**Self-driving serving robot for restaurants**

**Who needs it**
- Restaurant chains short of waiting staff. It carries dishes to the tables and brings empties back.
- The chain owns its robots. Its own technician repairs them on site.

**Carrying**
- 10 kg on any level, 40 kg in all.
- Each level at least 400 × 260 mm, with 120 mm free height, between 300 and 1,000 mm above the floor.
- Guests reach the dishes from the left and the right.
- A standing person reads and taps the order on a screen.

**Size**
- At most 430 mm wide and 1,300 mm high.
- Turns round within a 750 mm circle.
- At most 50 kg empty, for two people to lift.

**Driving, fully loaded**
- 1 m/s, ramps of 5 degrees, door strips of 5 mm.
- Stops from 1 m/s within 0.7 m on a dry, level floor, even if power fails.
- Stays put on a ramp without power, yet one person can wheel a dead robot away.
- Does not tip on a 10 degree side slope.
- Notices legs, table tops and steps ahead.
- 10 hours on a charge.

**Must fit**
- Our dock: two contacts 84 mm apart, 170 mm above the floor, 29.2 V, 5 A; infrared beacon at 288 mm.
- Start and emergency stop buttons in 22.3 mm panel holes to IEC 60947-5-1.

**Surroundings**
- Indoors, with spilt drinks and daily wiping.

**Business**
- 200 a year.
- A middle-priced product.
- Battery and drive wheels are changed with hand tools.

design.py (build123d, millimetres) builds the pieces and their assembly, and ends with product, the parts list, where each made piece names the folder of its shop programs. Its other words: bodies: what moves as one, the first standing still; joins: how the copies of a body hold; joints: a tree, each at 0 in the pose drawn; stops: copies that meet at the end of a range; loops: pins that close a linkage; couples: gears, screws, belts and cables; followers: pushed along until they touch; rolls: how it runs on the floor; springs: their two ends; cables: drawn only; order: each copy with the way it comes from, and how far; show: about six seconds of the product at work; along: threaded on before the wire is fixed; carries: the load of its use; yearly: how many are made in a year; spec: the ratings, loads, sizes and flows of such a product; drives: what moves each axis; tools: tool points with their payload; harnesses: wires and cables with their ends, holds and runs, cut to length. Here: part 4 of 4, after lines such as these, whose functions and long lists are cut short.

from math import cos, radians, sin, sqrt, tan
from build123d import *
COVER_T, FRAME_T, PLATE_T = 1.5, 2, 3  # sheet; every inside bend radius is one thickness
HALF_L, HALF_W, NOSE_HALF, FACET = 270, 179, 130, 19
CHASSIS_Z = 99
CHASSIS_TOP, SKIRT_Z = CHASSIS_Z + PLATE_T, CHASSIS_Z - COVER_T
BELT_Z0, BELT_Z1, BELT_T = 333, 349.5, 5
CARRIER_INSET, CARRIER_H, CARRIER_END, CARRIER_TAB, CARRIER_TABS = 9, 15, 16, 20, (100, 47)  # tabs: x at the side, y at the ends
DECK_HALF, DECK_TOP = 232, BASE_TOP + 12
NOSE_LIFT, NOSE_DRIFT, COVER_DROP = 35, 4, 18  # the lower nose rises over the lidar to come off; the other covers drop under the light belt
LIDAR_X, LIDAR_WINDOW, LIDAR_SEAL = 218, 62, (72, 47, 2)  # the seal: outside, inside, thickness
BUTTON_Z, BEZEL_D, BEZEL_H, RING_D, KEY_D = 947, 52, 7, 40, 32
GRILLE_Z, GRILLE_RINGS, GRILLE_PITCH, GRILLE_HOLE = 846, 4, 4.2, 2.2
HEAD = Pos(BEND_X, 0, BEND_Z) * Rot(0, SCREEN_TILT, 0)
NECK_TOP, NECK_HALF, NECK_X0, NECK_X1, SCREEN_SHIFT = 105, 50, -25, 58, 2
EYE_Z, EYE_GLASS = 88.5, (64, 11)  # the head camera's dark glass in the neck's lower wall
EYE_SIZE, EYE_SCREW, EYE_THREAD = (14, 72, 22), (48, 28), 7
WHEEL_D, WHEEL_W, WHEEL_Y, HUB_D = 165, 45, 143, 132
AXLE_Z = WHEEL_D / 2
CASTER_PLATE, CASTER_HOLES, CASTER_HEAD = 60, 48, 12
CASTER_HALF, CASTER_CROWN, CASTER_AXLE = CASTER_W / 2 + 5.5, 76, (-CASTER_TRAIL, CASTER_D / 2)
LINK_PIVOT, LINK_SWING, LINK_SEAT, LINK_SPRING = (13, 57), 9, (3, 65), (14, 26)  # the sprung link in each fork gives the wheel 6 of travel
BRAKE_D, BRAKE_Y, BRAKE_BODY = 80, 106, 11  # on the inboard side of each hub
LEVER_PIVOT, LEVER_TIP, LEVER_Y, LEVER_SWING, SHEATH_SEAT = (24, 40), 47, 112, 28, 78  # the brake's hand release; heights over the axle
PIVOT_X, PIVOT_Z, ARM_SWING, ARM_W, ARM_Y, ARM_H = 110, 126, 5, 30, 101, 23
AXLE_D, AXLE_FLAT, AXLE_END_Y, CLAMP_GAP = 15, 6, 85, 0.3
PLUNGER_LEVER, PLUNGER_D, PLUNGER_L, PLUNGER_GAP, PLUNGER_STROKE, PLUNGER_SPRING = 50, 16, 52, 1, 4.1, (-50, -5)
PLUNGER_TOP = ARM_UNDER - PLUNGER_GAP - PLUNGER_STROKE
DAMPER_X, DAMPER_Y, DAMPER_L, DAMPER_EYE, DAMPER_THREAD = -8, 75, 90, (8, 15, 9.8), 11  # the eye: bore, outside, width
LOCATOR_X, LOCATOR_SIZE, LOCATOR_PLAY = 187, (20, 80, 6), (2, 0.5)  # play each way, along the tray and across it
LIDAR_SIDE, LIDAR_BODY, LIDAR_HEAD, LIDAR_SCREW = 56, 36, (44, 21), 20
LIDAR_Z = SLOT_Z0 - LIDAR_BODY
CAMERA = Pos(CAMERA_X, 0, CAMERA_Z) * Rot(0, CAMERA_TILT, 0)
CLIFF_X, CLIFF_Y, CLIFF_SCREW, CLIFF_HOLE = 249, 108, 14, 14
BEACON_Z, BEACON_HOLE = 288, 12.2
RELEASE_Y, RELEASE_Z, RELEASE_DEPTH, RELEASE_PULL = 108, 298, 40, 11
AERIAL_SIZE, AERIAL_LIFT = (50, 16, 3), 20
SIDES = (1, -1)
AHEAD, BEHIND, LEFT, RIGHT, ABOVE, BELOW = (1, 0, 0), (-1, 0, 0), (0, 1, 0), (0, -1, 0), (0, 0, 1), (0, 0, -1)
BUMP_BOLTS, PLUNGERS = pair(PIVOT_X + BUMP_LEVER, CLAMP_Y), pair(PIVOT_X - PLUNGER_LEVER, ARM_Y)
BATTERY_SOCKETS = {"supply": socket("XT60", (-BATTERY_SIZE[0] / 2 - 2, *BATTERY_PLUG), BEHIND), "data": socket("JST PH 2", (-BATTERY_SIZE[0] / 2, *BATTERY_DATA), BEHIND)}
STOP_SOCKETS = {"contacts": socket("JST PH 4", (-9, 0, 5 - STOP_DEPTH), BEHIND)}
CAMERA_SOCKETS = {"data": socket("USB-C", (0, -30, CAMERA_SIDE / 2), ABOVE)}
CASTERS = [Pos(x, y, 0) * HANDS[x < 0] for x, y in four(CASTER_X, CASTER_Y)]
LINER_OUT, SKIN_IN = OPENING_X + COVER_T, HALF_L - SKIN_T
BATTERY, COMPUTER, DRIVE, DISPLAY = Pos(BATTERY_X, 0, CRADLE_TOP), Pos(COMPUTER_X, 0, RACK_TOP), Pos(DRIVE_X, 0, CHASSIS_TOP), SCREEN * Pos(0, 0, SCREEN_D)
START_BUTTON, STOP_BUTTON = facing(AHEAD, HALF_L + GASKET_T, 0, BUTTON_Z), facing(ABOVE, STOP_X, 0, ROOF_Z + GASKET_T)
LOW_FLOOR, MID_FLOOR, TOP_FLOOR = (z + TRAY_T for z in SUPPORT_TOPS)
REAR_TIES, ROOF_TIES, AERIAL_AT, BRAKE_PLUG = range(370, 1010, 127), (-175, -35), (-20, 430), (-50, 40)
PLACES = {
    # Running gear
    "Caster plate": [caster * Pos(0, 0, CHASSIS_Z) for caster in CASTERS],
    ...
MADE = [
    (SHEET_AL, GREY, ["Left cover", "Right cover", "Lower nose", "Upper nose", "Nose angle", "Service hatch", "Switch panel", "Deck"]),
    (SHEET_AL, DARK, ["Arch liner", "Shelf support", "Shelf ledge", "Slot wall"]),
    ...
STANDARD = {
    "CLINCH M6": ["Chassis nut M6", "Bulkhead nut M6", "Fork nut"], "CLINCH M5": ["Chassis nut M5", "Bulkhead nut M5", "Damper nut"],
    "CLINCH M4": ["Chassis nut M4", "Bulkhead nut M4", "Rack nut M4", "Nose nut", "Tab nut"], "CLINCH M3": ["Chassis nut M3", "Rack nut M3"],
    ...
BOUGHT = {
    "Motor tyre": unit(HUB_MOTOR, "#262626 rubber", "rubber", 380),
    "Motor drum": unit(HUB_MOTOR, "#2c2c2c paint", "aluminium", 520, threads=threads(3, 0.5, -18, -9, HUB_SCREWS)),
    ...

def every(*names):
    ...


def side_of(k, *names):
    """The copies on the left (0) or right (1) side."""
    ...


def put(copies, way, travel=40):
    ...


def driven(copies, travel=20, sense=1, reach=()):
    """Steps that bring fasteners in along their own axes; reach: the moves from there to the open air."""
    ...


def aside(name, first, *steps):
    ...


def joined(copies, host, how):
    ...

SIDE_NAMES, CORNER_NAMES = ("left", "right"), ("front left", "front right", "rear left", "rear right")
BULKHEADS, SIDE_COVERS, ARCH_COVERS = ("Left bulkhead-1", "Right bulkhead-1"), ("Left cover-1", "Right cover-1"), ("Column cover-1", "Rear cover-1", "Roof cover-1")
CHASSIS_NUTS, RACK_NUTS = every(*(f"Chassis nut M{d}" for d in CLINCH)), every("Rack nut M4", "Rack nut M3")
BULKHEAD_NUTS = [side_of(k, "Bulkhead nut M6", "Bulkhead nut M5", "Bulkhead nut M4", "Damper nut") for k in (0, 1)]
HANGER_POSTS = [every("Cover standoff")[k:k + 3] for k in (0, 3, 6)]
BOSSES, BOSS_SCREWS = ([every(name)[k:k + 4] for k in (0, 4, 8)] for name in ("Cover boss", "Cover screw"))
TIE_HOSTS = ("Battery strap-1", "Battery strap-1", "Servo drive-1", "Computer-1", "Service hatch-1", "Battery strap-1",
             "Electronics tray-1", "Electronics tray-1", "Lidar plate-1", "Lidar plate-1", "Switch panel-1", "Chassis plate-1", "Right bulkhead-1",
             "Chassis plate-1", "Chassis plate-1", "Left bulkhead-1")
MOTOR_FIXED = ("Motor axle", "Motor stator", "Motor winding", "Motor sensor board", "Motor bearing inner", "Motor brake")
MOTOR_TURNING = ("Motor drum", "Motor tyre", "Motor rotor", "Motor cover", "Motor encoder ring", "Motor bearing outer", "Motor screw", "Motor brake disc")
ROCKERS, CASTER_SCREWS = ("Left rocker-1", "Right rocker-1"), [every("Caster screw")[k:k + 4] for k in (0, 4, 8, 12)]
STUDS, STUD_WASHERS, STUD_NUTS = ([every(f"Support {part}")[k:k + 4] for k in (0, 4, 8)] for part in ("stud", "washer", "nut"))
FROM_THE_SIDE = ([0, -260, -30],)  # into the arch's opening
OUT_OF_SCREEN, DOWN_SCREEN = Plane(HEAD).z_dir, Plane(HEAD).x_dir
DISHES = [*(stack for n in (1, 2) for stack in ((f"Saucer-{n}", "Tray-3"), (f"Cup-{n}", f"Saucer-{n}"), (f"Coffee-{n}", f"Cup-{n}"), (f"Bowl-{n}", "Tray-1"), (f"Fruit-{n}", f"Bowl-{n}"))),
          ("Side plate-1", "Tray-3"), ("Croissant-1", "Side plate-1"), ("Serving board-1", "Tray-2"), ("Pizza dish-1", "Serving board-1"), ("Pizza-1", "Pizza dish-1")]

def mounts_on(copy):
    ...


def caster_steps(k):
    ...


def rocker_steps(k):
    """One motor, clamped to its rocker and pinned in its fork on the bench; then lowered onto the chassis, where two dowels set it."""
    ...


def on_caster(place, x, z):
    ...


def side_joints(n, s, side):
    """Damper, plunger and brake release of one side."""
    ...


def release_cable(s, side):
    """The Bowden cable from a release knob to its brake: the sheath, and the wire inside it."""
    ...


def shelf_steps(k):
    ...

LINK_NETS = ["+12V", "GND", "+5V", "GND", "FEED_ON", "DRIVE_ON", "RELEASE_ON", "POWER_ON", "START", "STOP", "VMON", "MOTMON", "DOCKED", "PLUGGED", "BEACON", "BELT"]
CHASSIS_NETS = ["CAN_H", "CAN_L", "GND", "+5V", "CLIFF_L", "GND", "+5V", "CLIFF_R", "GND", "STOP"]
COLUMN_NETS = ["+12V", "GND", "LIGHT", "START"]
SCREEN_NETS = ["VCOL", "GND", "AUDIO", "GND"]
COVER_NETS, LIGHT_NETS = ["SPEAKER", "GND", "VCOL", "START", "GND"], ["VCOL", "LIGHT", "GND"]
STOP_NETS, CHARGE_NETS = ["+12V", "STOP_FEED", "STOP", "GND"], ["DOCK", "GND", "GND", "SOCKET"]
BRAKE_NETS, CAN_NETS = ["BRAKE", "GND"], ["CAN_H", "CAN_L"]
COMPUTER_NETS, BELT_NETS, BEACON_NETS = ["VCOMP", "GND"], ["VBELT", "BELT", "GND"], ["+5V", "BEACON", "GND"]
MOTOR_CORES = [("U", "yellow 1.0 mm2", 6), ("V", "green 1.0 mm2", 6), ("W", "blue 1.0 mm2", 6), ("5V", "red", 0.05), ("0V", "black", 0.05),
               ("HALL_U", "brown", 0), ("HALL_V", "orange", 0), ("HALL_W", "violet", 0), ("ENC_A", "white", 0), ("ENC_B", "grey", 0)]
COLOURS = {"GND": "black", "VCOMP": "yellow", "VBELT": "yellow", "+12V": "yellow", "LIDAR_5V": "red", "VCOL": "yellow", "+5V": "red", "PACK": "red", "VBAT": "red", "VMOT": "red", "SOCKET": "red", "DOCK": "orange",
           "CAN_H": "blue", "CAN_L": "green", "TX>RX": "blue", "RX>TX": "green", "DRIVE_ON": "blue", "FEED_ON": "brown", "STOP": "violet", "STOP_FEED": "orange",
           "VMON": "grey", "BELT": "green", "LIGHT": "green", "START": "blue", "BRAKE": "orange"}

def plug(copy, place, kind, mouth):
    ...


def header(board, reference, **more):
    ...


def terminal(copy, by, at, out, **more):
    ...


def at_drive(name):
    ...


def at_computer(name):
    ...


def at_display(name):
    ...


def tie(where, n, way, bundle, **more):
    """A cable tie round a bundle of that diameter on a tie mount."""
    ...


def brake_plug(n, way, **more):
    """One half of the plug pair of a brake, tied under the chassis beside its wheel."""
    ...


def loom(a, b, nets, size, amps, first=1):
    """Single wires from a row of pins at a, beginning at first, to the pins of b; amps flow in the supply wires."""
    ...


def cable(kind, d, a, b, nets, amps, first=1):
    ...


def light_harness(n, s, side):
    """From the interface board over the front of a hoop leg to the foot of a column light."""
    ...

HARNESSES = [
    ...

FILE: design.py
    *({"name": f"{side.title()} brake", "after": "@hatch",
       "ends": {"coil": terminal(f"Motor brake-{n}", "lead", (-34, s * BRAKE_Y, AXLE_Z - 10), (0, -s, 0)), "plug": brake_plug(n, s, mates=f"Drive supply.{side}")},
       "runs": [["coil", 75, "plug"]],
       "wires": loom("coil", "plug", BRAKE_NETS, "AWG24 flex", 0.25)}
      for n, s, side in zip((1, 2), SIDES, SIDE_NAMES)),
    {"name": "Battery data", "after": "@panel",
     "ends": {"pack": plug("Battery-1", BATTERY, *BATTERY_SOCKETS["data"]), "board": header("Power", "J11", keyed="the lead is wired pin to pin, and fits either way round")},
     "holds": {"web": tie("Base", 16, ABOVE, 2.4)},
     "runs": [["pack", 75, [-240, 50, 256], "web", 110, [-205, 48, 325], [-188, 24, 322], "board"]],
     "cables": [cable("2x0.14 twisted pair", 2.4, "pack", "board", CAN_NETS, 0)]},
    *({"name": f"{side.title()} motor", "after": "Fork screw-1",
       "ends": {"motor": terminal(f"Motor axle-{n}", "lead", (0, s * AXLE_END_Y, AXLE_Z), (0, -s, 0)), "drive": at_drive(side)},
       "runs": [["motor", 150, [18, s * 42, 88], [60, s * 27, 108], "drive"]],
       "cables": [{"kind": "10x0.14 screened robot cable", "d": 6.5, "from": "motor", "to": "drive",
                   "cores": [[f"{side.upper()}_{net}", str(pin), str(pin), colour, amps] for pin, (net, colour, amps) in enumerate(MOTOR_CORES, 1)]}]}
      for n, s, side in zip((1, 2), SIDES, SIDE_NAMES)),
    {"name": "Chassis", "after": "@hatch",
     "ends": {"board": header("Control", "J2"), "computer": at_computer("lidar"), "drive": at_drive("CAN"),
              "lidar": terminal("Lidar-1", "lead", (LIDAR_X - LIDAR_SIDE / 2, 10, LIDAR_Z + 5), BEHIND),
              **{side: terminal(f"Cliff sensor-{n}", "lead", (CLIFF_X, s * CLIFF_Y, CHASSIS_TOP + 14), ABOVE) for n, s, side in zip((1, 2), SIDES, SIDE_NAMES)}},
     "holds": {"rack": tie("Base", 8, AHEAD, 3.2), "strap": tie("Base", 1, ABOVE, 7), "fork": {"at": [50, 14, 144], "along": AHEAD}, "lid": tie("Base", 3, AHEAD, 6),
               "left plate": tie("Base", 9, LEFT, 2.8), "right plate": tie("Base", 10, LEFT, 2.8)},
     "runs": [["board", 110, [14, -4, 308], [0, 6, 275], "strap"], ["computer", 105, [78, -48, 322], "rack", 115, [3, -30, 287], [4, -2, 276], "strap"],
              ["strap", 135, [6, 13, 162], "fork"], ["fork", 70, "drive"], ["fork", 95, "lid"], ["lid", 58, "lidar"],
              ["lid", 100, [200, 20, 144], "left plate", 100, [244, 78, 146], "left"], ["lid", 115, [204, -14, 144], "right plate", 100, [244, -78, 146], "right"]],
     "cables": [cable("2x0.14 twisted pair", 2.4, "board", "drive", CHASSIS_NETS[:2], 0), cable("4x0.14 cable", 3.2, "computer", "lidar", ["LIDAR_5V", "TX>RX", "RX>TX", "GND"], 0.4),
                cable("3x0.14 cable", 2.8, "board", "left", CHASSIS_NETS[3:6], 0.04, 4), cable("3x0.14 cable", 2.8, "board", "right", CHASSIS_NETS[6:9], 0.04, 7)],
     "wires": [["GND", "board.3", "drive.3", "AWG26 black", 0.02], ["STOP", "board.10", "drive.4", "AWG26 violet", 0.02]]},
    {"name": "Link", "after": "@hatch",
     "ends": {"power": header("Power", "J4"), "control": header("Control", "J1")},
     "runs": [{"via": ["power", 110, [-28, 19, 312], [14, 23, 312], "control"], "cover": "braid"}],
     "wires": loom("power", "control", LINK_NETS, "AWG24", 1),
     "cables": [{"kind": "2x0.14 twisted pair", "d": 2.4, "from": "power", "to": "control",
                 "cores": [[net, str(pin), str(pin), COLOURS[net], 0.02] for pin, net in enumerate(CAN_NETS, len(LINK_NETS) + 1)]}]},
    {"name": "Computer supply", "after": "@hatch",
     "ends": {"board": header("Power", "J8"), "computer": at_computer("supply")},
     "holds": {"rack": tie("Base", 7, AHEAD, 3.2)},
     "runs": [{"via": ["board", 65, [-27, 47, 300], "rack", 115, [75, 44, 318], "computer"], "cover": "twisted"}],
     "wires": loom("board", "computer", COMPUTER_NETS, "AWG22", 1.4)},
    {"name": "Serial", "after": "@hatch",
     "ends": {"board": header("Control", "J3"), "computer": {**at_computer("serial"), "keyed": "the lead is wired pin to pin, and fits either way round"}},
     "runs": [{"via": ["board", 70, [80, -24, 320], "computer"], "cover": "twisted"}],
     "wires": loom("board", "computer", ["TX>RX", "RX>TX", "GND"], "AWG26", 0.02)},
    {"name": "Dock receiver", "after": "@panel",
     "ends": {"board": header("Power", "J6"), "receiver": terminal("Dock receiver-1", "lead", (16 - HALF_L, 0, BEACON_Z), AHEAD)},
     "runs": [["board", 80, [-202, 0, 300], "receiver"]],
     "wires": loom("board", "receiver", BEACON_NETS, "AWG26", 0.02)},
    {"name": "Camera", "after": "@camera",
     "ends": {"computer": at_computer("camera"), "camera": plug("Depth camera-1", CAMERA, *CAMERA_SOCKETS["data"])},
     "runs": [["computer", 115, [240, 16, 288], [240, -18, 292], "camera"]],
     "cables": [{"kind": "USB cable", "d": 3.5, "from": "computer", "to": "camera", "amps": 0.4}]},
    {"name": "Belt light", "after": "@upper frame",
     "ends": {"board": header("Power", "J7"), "strip": terminal("Belt light-1", "lead", (CARRIER_INSET - HALF_L, -10, BELT_Z0 + 8), AHEAD)},
     "runs": [["board", 110, [-205, -10, 328], "strip"]],
     "wires": loom("board", "strip", BELT_NETS, "AWG22", 0.4)},
    {"name": "Stop", "after": "@arch",
     "ends": {"board": header("Power", "J5"), "button": plug("Stop button-1", STOP_BUTTON, *STOP_SOCKETS["contacts"])},
     "holds": {**{f"wall {n}": tie("Arch", 6 + n, ABOVE, 4) for n in range(1, 7)}, **{f"roof {n}": tie("Arch", 12 + n, AHEAD, 4) for n in (1, 2)}},
     "runs": [{"via": ["board", 148, [-195, 42, 324], [-234, 18, 332], [-248, 4, 352], "wall 1", *(stage for n in range(2, 7) for stage in (128, f"wall {n}")),
                       145, [-247, 0, 1045], [-241, 0, 1071], [-215, 0, 1082], "roof 1", 141, "roof 2",
                       290, [20, 42, 1078], [60, 0, 1078], [100, -42, 1078], "button"], "cover": "braid"}],  # slack for lifting the roof
     "wires": loom("board", "button", STOP_NETS, "AWG24", 0.08)},
    {"name": "Column", "after": "Neck bolt-2",
     "ends": {"control": header("Control", "J4"), "interface": header("Interface", "J1"), "screen": header("Interface", "J2"),
              "computer": {**at_computer("display"), "after": "@camera"}, "supply": at_display("supply"), "data": at_display("data"),
              "head": {**at_computer("head"), "after": "@camera"},
              "camera": terminal("Head camera-1", "lead", (HEAD * Pos(NECK_X1 - FRAME_T - EYE_SIZE[0], 30, EYE_Z)).position, -DOWN_SCREEN)},
     "holds": {"lid": tie("Base", 4, AHEAD, 4), "foot": tie("Arch", 1, ABOVE, 7.2), "low": tie("Arch", 2, ABOVE, 7.2), "under": tie("Arch", 3, ABOVE, 7.2),
               "beside": tie("Arch", 4, ABOVE, 7), "high": tie("Arch", 5, ABOVE, 7.6), "top": tie("Arch", 6, ABOVE, 7.6, after="@screen")},
     "runs": [["control", 125, [85, -2, 314], "lid", 150, [240, -8, 326], "foot"], ["computer", 125, [243, 0, 314], "foot"], ["head", 130, [243, 18, 314], "foot"],
              ["foot", 106, "low", 106, "under"], ["under", 68, "interface"],
              ["under", 120, "beside", 120, "high"], ["screen", 80, "high"], ["high", 148, "top"], ["top", 150, [253, -4, 1034], "supply"], ["top", 130, [253, 14, 1034], "data"],
              ["top", 130, [251, 30, 1034], "camera"]],
     "wires": loom("control", "interface", COLUMN_NETS, "AWG22", 1),
     "cables": [{"kind": "USB cable", "d": 3.5, "from": "computer", "to": "data", "amps": 0.1}, {"kind": "USB cable", "d": 3.5, "from": "head", "to": "camera", "amps": 0.4},
                cable("4x0.14 screened cable", 3.4, "screen", "supply", SCREEN_NETS, 0.6)]},
    # A loop hangs beside the interface board, so that the cover can be held 250 off and unplugged
    {"name": "Cover", "after": "Button nut-1",
     "ends": {"board": header("Interface", "J3"), "speaker": terminal("Speaker-1", "solder", (SKIN_IN - 12, -12, GRILLE_Z), RIGHT, row=ABOVE, pitch=4),
              "button": terminal("Start button-1", "lead", (SKIN_IN - 9, 0, BUTTON_Z - 11), BELOW)},
     "holds": {"low": tie("Cover", 1, ABOVE, 2.8), "high": tie("Cover", 2, ABOVE, 2.2)},
     "runs": [{"via": ["board", 320, [252, -12, 762], [256, -30, 740], [256, -34, 680], [256, -46, 664], [256, -56, 685], [256, -52, 760], "low"], "cover": "braid"},
              ["low", 50, "speaker"], ["low", 105, [258, -30, 858], "high"], ["high", 45, "button"]],
     "wires": [*loom("board", "speaker", COVER_NETS[:2], "AWG26", 0.3), *loom("board", "button", COVER_NETS[2:], "AWG26", 0.02, 3)]},
    *(light_harness(n, s, side) for n, s, side in zip((1, 2), SIDES, SIDE_NAMES)),
    {"name": "Aerial", "after": "@arch",
     "ends": {"computer": at_computer("aerial"), "aerial": terminal("Aerial-1", "lead", (LINER_OUT + AERIAL_LIFT + AERIAL_SIZE[2] / 2, AERIAL_AT[0], AERIAL_AT[1] - AERIAL_SIZE[0] / 2), BELOW)},
     "runs": [["computer", 148, [236, -20, 320], [248, -18, 355], "aerial"]],
     "cables": [{"kind": "coax", "d": 1.8, "from": "computer", "to": "aerial"}]},
]

product = {
    "name": "Restaurant serving robot",
    "yearly": 200,
    "pieces": {
        **{name: {"folder": name.lower().replace(" ", "_"), "material": material, "finish": finish} for material, finish, names in MADE for name in names},
        **{name: {"bought": standard} for standard, names in STANDARD.items() for name in names},
        **BOUGHT,
    },
    "bodies": {
        "frame": ["Chassis plate-1"],
        **{f"{side} rocker": [ROCKERS[k], f"Caster plate-{k + 1}", f"Damper sleeve-{k + 1}", f"Damper screw-{k + 1}", *CASTER_SCREWS[k],
                              *side_of(k, "Axle clamp", "Clamp screw", "Pivot bush", "Caster shoe", "Shoe screw", *MOTOR_FIXED)]
           for k, side in enumerate(SIDE_NAMES)},
        **{f"{side} wheel": side_of(k, *MOTOR_TURNING) for k, side in enumerate(SIDE_NAMES)},
        **{f"{corner} fork": [f"Caster fork-{n}", f"Caster spring-{n}"] for n, corner in enumerate(CORNER_NAMES, 1)},
        **{f"{corner} link": [f"Caster link-{n}"] for n, corner in enumerate(CORNER_NAMES, 1)},
        **{f"{side} {name.lower()}": [f"{name}-{n}"] for n, side in enumerate(SIDE_NAMES, 1) for name in ("Damper body", "Damper rod", "Plunger pin", "Release knob", "Motor brake lever")},
        **{f"{corner} caster": [f"Caster wheel-{n}"] for n, corner in enumerate(CORNER_NAMES, 1)},
    },
    "joins": [
        # Nuts and standoffs are clinched: the sheet flows into a groove under their heads, which is not drawn
        *joined(CHASSIS_NUTS, "Chassis plate-1", "press"),
        *(join for nuts, host in zip(BULKHEAD_NUTS, BULKHEADS) for join in joined(nuts, host, "press")),
        *(join for posts, host in zip(HANGER_POSTS, (*SIDE_COVERS, "Upper nose-1")) for join in joined(posts, host, "press")),
        *joined(RACK_NUTS + every("Rack standoff"), "Electronics tray-1", "press"),
        *joined(every("Nose nut"), "Nose angle-1", "press"),
        *joined(every("Tab nut"), "Slot wall-1", "press"),
        *(join for k in (0, 1) for join in joined(side_of(k, "Fork nut", "Fork dowel"), f"Pivot fork-{k + 1}", "press")),
        *(join for studs, host in zip(STUDS, every("Shelf support")) for join in joined(studs, host, "press")),
        *joined(every("Deck standoff"), "Upper frame-1", "press"),
        *joined(every("Liner standoff"), "Arch liner-1", "press"),
        *([nut, f"Hoop-{k % 2 + 1}", "crimp"] for k, nut in enumerate(every("Rivet nut"))),
        *([bush, ROCKERS[k // 2], "press"] for k, bush in enumerate(every("Pivot bush"))),  # sold oversize, drawn as fitted
        *([bar, hoop, "weld"] for bar in every("Crossbar") for hoop in every("Hoop")),  # TIG
        ["Nose angle-1", "Lower nose-1", "weld"],  # spot welds
        *joined(every("Deck pin"), "Deck-1", "weld"),  # stud welds
        *joined(every("Battery pad")[:2], "Battery strap-1", "glue"), *joined(every("Battery pad")[2:], "Battery strap-2", "glue"),
        *joined(["Spill kerb-1", *every("Riser seal", "Belt carrier")], "Upper frame-1", "glue"),
        ["Main switch-1", "Switch panel-1", "snap"],
        ["Belt diffuser-1", "Upper frame-1", "glue"],  # elastic adhesive
        *joined(every("Belt carrier"), "Belt light-1", "glue"),
        *(join for bosses, host in zip(BOSSES, ARCH_COVERS) for join in joined(bosses, host, "glue")),
        *joined([*every("Column diffuser", "Cover tie mount"), "Speaker-1"], "Column cover-1", "glue"),
        *joined([*every("Arch tie mount", "Column light", "Arch seal"), "Aerial block-1"], "Arch liner-1", "glue"),
        ["Aerial-1", "Aerial block-1", "glue"],
        ["Roof collar-1", "Roof cover-1", "glue"],  # polyurethane sealant, all round
        *joined(["Lower nose-1", "Lidar-1"], "Lidar seal-1", "glue"),  # self-adhesive
        *joined(every("Back insert"), "Screen back-1", "press"),  # heat set
        *([mount, host, "glue"] for mount, host in zip(every("Base tie mount"), TIE_HOSTS)),  # self-adhesive
        ["Touch display-1", "Screen bezel-1", "glue"],  # foam tape
        ["Screen bezel-1", "Screen back-1", "snap"],
        *([locator, f"Tray-{k // 2 + 1}", "glue"] for k, locator in enumerate(every("Tray locator"))),  # solvent cement
        *([tray, support, "rests"] for tray, support in zip(every("Tray"), every("Shelf support"))),
        *([dish, under, "rests"] for dish, under in DISHES),
    ],
    "joints": [
        *({"name": f"{side} suspension", "type": "hinge", "on": "frame", "moves": f"{side} rocker", "at": [PIVOT_X, s * ARM_Y, PIVOT_Z], "axis": LEFT, "range": [-ARM_SWING, ARM_SWING]}  # the floor sets it
          for s, side in zip(SIDES, SIDE_NAMES)),
        *({"name": f"{side} wheel", "type": "hinge", "on": f"{side} rocker", "moves": f"{side} wheel", "at": [0, s * WHEEL_Y, AXLE_Z], "axis": LEFT} for s, side in zip(SIDES, SIDE_NAMES)),
        *({"name": f"{corner} swivel", "type": "hinge", "on": carrier, "moves": f"{corner} fork", "at": (place * Pos(0, 0, CHASSIS_Z - CASTER_HEAD)).position, "axis": ABOVE}
          for corner, place, carrier in zip(CORNER_NAMES, CASTERS, ("left rocker", "right rocker", "frame", "frame"))),
        *({"name": f"{corner} spring", "type": "hinge", "on": f"{corner} fork", "moves": f"{corner} link", "at": on_caster(place, *LINK_PIVOT), "axis": Plane(place).y_dir, "range": [0, LINK_SWING]}
          for corner, place in zip(CORNER_NAMES, CASTERS)),
        *({"name": f"{corner} caster", "type": "hinge", "on": f"{corner} link", "moves": f"{corner} caster", "at": place.position, "axis": LEFT}
          for corner, place in zip(CORNER_NAMES, PLACES["Caster wheel"])),
        *(joint for n, s, side in zip((1, 2), SIDES, SIDE_NAMES) for joint in side_joints(n, s, side)),
    ],
    "stops": [{"joint": f"{side} suspension", "at": s * ARM_SWING, "between": [ROCKERS[k], stop]}
              for k, side in enumerate(SIDE_NAMES) for s, stop in zip(SIDES, side_of(k, "Bump stop", "Plunger body"))],
    "loops": [{"between": [f"{side} damper rod", f"{side} rocker"], "at": [DAMPER_X, s * DAMPER_Y, PIVOT_Z], "axis": LEFT} for s, side in zip(SIDES, SIDE_NAMES)],
    "followers": [{"joint": f"{side} plunger", "between": [f"Plunger pin-{k + 1}", ROCKERS[k]], "toward": 1} for k, side in enumerate(SIDE_NAMES)],
    "couples": [{"follows": f"{side} brake lever", "drive": f"{side} release", "ratio": LEVER_SWING / RELEASE_PULL, "cable": True}
                for n, side in enumerate(SIDE_NAMES, 1)],
    "springs": [
        *({"copy": f"Caster spring-{n}", "from": [f"{corner} fork", on_caster(place, LINK_SEAT[0], CASTER_CROWN)], "to": [f"{corner} link", on_caster(place, *LINK_SEAT)]}
          for n, (corner, place) in enumerate(zip(CORNER_NAMES, CASTERS), 1)),
        *({"copy": f"Plunger spring-{n}", "from": ["frame", [*spot, PLUNGER_TOP + PLUNGER_SPRING[0]]], "to": [f"{side} plunger pin", [*spot, PLUNGER_TOP + PLUNGER_SPRING[1]]]}
          for n, side, spot in zip((1, 2), SIDE_NAMES, PLUNGERS)),
    ],
    "cables": [run for s, side in zip(SIDES, SIDE_NAMES) for run in release_cable(s, side)],
    # Direct drive: 121 N at the tyres for 83 kg, which asks 87 N on 5 degrees. The servo drive limits the speed to 1.2 m/s, and to 0.1 m/s backward, which only docking needs.
    # Without current the brakes hold 97 N at the tyres, against 71 N downhill; with both release knobs pulled the robot is wheeled by hand.
    "drives": [{"joint": f"{side} wheel", "by": [f"Motor stator-{n}", f"Motor rotor-{n}"], "rated": 5, "peak": 12, "speed": 840, "brake": True} for n, side in enumerate(SIDE_NAMES, 1)],
    "rolls": {"along": AHEAD, "wheels": [*([f"{side} wheel", f"Motor tyre-{n}"] for n, side in enumerate(SIDE_NAMES, 1)),
                                         *([f"{corner} caster", f"Caster wheel-{n}"] for n, corner in enumerate(CORNER_NAMES, 1))]},
    "tools": [{"on": level_copy, "at": [0, 0, z], "payload_kg": 10} for level_copy, z in zip(("Deck-1", *every("Tray")), (DECK_TOP, LOW_FLOOR, MID_FLOOR, TOP_FLOOR))],
    "carries": [{"on": [level_copy], "newtons": 100} for level_copy in ("Deck-1", *every("Tray"))],

    "harnesses": HARNESSES,
    "order": [
        # Chassis, with drive, sensors and battery bay. Every screw in a metal thread gets medium thread locker; axle clamps and pivot nuts take 5 N m.
        {"put": ["Chassis plate-1"]}, *driven(CHASSIS_NUTS + mounts_on("Chassis plate-1")), *driven(every("Bump stop")), *caster_steps(2), *caster_steps(3),
        put(every("Plunger body", "Plunger pin", "Plunger spring"), BELOW), *driven(every("Plunger nut"), 50),
        put("Servo drive-1", ABOVE, 60), *driven(every("Drive screw") + mounts_on("Servo drive-1")),
        put(every("Cliff sensor"), ABOVE), *driven(every("Cliff screw")),
        put(every("Lidar post"), ABOVE), *driven(every("Post screw")[:4]),
        aside("lidar", "Lidar plate-1", put("Lidar-1", ABOVE), *driven(every("Lidar screw") + mounts_on("Lidar plate-1"))), put("@lidar", ABOVE), *driven(every("Post screw")[4:]),
        put("Battery cradle-1", ABOVE),
        aside("front strap", "Battery strap-1", *driven(every("Battery pad")[:2] + mounts_on("Battery strap-1"))), put("@front strap", ABOVE), *driven(every("Strap screw")[:2]),
        # The bulkheads are screwed to the electronics tray first, and go onto the chassis with it
        aside("rack", "Electronics tray-1", *driven(RACK_NUTS, 10), *driven(every("Rack standoff"), sense=-1), put("Rack grommet-1", ABOVE), put(mounts_on("Electronics tray-1"), ABOVE),
              put(["Power board-1", "Control board-1", "Computer-1"], ABOVE), *driven(every("Board screw", "Computer screw") + mounts_on("Computer-1"))),
        *(aside(f"{side} bulkhead", BULKHEADS[k], *driven(BULKHEAD_NUTS[k] + mounts_on(BULKHEADS[k]), 10)) for k, side in enumerate(SIDE_NAMES)),
        aside("girder", "@rack", put("@left bulkhead", LEFT), put("@right bulkhead", RIGHT), *driven(every("Rack screw"))),
        put("@girder", ABOVE, 180), *driven(every("Foot screw")),
        # Running gear; each plunger is then set to its gap on a level floor
        *rocker_steps(0), *rocker_steps(1), put("Pivot bar-1", BELOW), *driven(every("Fork washer")), *driven(every("Fork screw"), 30), *caster_steps(0), *caster_steps(1),
        # Battery, switch panel and hatch; the release cables are hooked into the brakes' levers from the open sides
        put("Battery-1", BEHIND, 280), aside("rear strap", "Battery strap-2", *driven(every("Battery pad")[2:], 10)),
        {"put": ["@rear strap"], "path": [[0, 0, 3], [-90, 0, 0]]}, *driven(every("Strap screw")[2:]),
        aside("panel", "Switch panel-1", put(["Main switch-1", "Charge socket-1", "Dock receiver-1", *every("Release sleeve", "Release knob")], BEHIND, 50),
              put(["Socket nut-1", "Receiver nut-1", *every("Release nut")], AHEAD, 50), *driven(mounts_on("Switch panel-1"))),
        put("@panel", BEHIND, 60), *driven(every("Panel screw")),
        aside("hatch", "Service hatch-1", put("Contact block-1", AHEAD), *driven(every("Block screw")), *driven(every("Block nut")),
              put(every("Dock contact"), BEHIND), put([*every("Contact nut"), *mounts_on("Service hatch-1")], AHEAD), *driven(every("Terminal nut"))),
        put("@hatch", BEHIND, 60), *driven(every("Hatch screw")),
        # Slot wall, lower nose, camera and upper frame. The lower nose goes on before the camera, and comes off after it
        aside("slot wall", "Slot wall-1", *driven(every("Tab nut"))), {"put": ["@slot wall"], "path": [[10, 0, 0], [0, 0, -12], [0, -370, 0]]}, *driven(every("Slot screw")),
        aside("lower nose", "Nose angle-1", *driven(every("Nose nut"), 10), put("Lower nose-1", AHEAD)),
        {"put": ["@lower nose"], "path": [[NOSE_DRIFT, 0, NOSE_DRIFT], [0, 0, NOSE_LIFT - NOSE_DRIFT], [280, 0, 0]]}, *driven(every("Nose screw") + every("Tab screw")[:2]),
        put("Lidar seal-1", ABOVE, 30),
        aside("camera", "Camera bracket-1", put("Depth camera-1", tuple(Plane(CAMERA).x_dir)), *driven(every("Camera screw"), 10)),
        {"put": ["@camera"], "path": [[0, 0, 18], [9, 0, 0], [0, 0, 120]]}, *driven(every("Bracket screw")),
        aside("upper frame", "Upper frame-1", *driven(every("Deck standoff"), sense=-1), put([*every("Deck grommet", "Riser grommet"), "Spill kerb-1"], ABOVE), put(every("Riser seal"), ABOVE),
              put(every("Belt carrier"), BELOW), put("Belt light-1", BELOW), put("Belt diffuser-1", BELOW)),
        put("@upper frame", ABOVE), *driven(every("Frame screw")),
        # Arch: the ledges are screwed on while it is empty, and the shelves follow from the top down
        aside("hoops", "Hoop-2", put(every("Crossbar"), LEFT), put("Hoop-1", LEFT), *driven(every("Rivet nut"))),
        aside("liner", "Arch liner-1", *driven(every("Liner standoff"), sense=-1), *driven(every("Arch tie mount", "Column light")), put("Interface board-1", AHEAD), *driven(every("Interface screw")),
              put("Aerial block-1", AHEAD), put("Aerial-1", AHEAD), put("Arch seal-1", LEFT), put("Arch seal-2", RIGHT)),
        aside("arch", "@hoops", put("@liner", BELOW, 850), put(every("Shelf ledge")[:3], BEHIND), put(every("Shelf ledge")[3:], AHEAD), *driven(every("Support screw")),
              *(step for k in (2, 1, 0) for step in shelf_steps(k))),
        put("@arch", ABOVE, 120), *driven(every("Hoop sleeve")), *driven(every("Hoop washer")), *driven(every("Hoop bolt"), 35),
        aside("roof", "Roof cover-1", *driven(BOSSES[2]), put("Button gasket-2", ABOVE), put(["Stop button-1", "Stop cap-1"], ABOVE), put("Button nut-2", BELOW),
              put("Roof collar-1", OUT_OF_SCREEN)),
        put("@roof", ABOVE, 100), *driven(BOSS_SCREWS[2]),
        aside("screen back", "Screen back-1", *driven(every("Back insert"))),
        aside("neck", "Screen neck-1", {"put": ["Head camera-1"], "path": [-4 * DOWN_SCREEN, -60 * OUT_OF_SCREEN]}, *driven(every("Neck screw")),
              put("@screen back", OUT_OF_SCREEN), *driven(every("Back screw"), 50)),
        put(every("Neck spacer"), OUT_OF_SCREEN), put("@neck", OUT_OF_SCREEN, 60),
        *driven(every("Neck washer")), *driven(every("Neck bolt"), 60),
        aside("screen", "Screen bezel-1", put("Touch display-1", OUT_OF_SCREEN)), put("@screen", OUT_OF_SCREEN), *driven(every("Bezel screw"), 12),
        aside("column", "Column cover-1", put([*BOSSES[0], *every("Cover tie mount"), "Speaker-1"], BEHIND), put([*every("Column diffuser"), "Button gasket-1"], AHEAD),
              put("Button bezel-1", AHEAD), put(["Start button-1", "Button ring-1"], AHEAD), put("Button nut-1", BEHIND)),
        put("@column", AHEAD, 50), *driven(BOSS_SCREWS[0], reach=FROM_THE_SIDE),
        aside("rear wall", "Rear cover-1", *driven(BOSSES[1])), put("@rear wall", BEHIND, 50), *driven(BOSS_SCREWS[1], reach=FROM_THE_SIDE),
        # Upper nose, side covers, deck, underside and trays
        aside("upper nose", "Upper nose-1", *driven(HANGER_POSTS[2], sense=-1)),
        {"put": ["@upper nose"], "path": [[NOSE_DRIFT, 0, -COVER_DROP], [280, 0, 0]]}, *driven(every("Hanger screw")[6:] + every("Tab screw")[2:]),
        *(step for k, side in enumerate(SIDE_NAMES) for step in (aside(f"{side} cover", SIDE_COVERS[k], *driven(HANGER_POSTS[k], sense=-1)),
                                                                 {"put": [f"@{side} cover"], "path": [[0, 0, -COVER_DROP], [0, 70 * SIDES[k], 0]]})),
        *driven(every("Hanger screw")[:6] + every("Skirt screw")),
        aside("deck", "Deck-1", *driven(every("Deck pin"))), {"put": ["@deck"], "path": [[0, 0, 20], [0, -380, 0]]}, *driven(every("Deck screw"), 12),
        put(["Belly pan-1", *every("Wheel guard")], BELOW, 100), *driven(every("Belly screw", "Guard screw")),
        *(step for n in (1, 2, 3) for step in (aside(f"tray {n}", f"Tray-{n}", *driven(every("Tray locator")[2 * n - 2:2 * n])),
                                               {"put": [f"@tray {n}"], "path": [[0, 0, LOCATOR_SIZE[2] + 4], [0, -330, 0]]})),
        *(put(dish, ABOVE, 30) for dish, _ in DISHES),
    ],
    "show": [
        {"light": True, "seconds": 0.5},
        {"move": {"roll": 150, "rear left swivel": 180, "rear right swivel": -180}, "seconds": 1},
        {"move": {"roll": 650}, "seconds": 1.6},
        {"light": True, "seconds": 0.8},
        {"move": {"roll": 900}, "seconds": 1.2},
        {"move": {"roll": 780, "front left swivel": 180, "front right swivel": -180, "rear left swivel": 0, "rear right swivel": 0}, "seconds": 1.4},
    ],
    "spec": {"grams": 40000, "size": [None, 2 * HALF_W, 1152], "volts": 25.6, "watts": 62, "run_hours": 10},
}
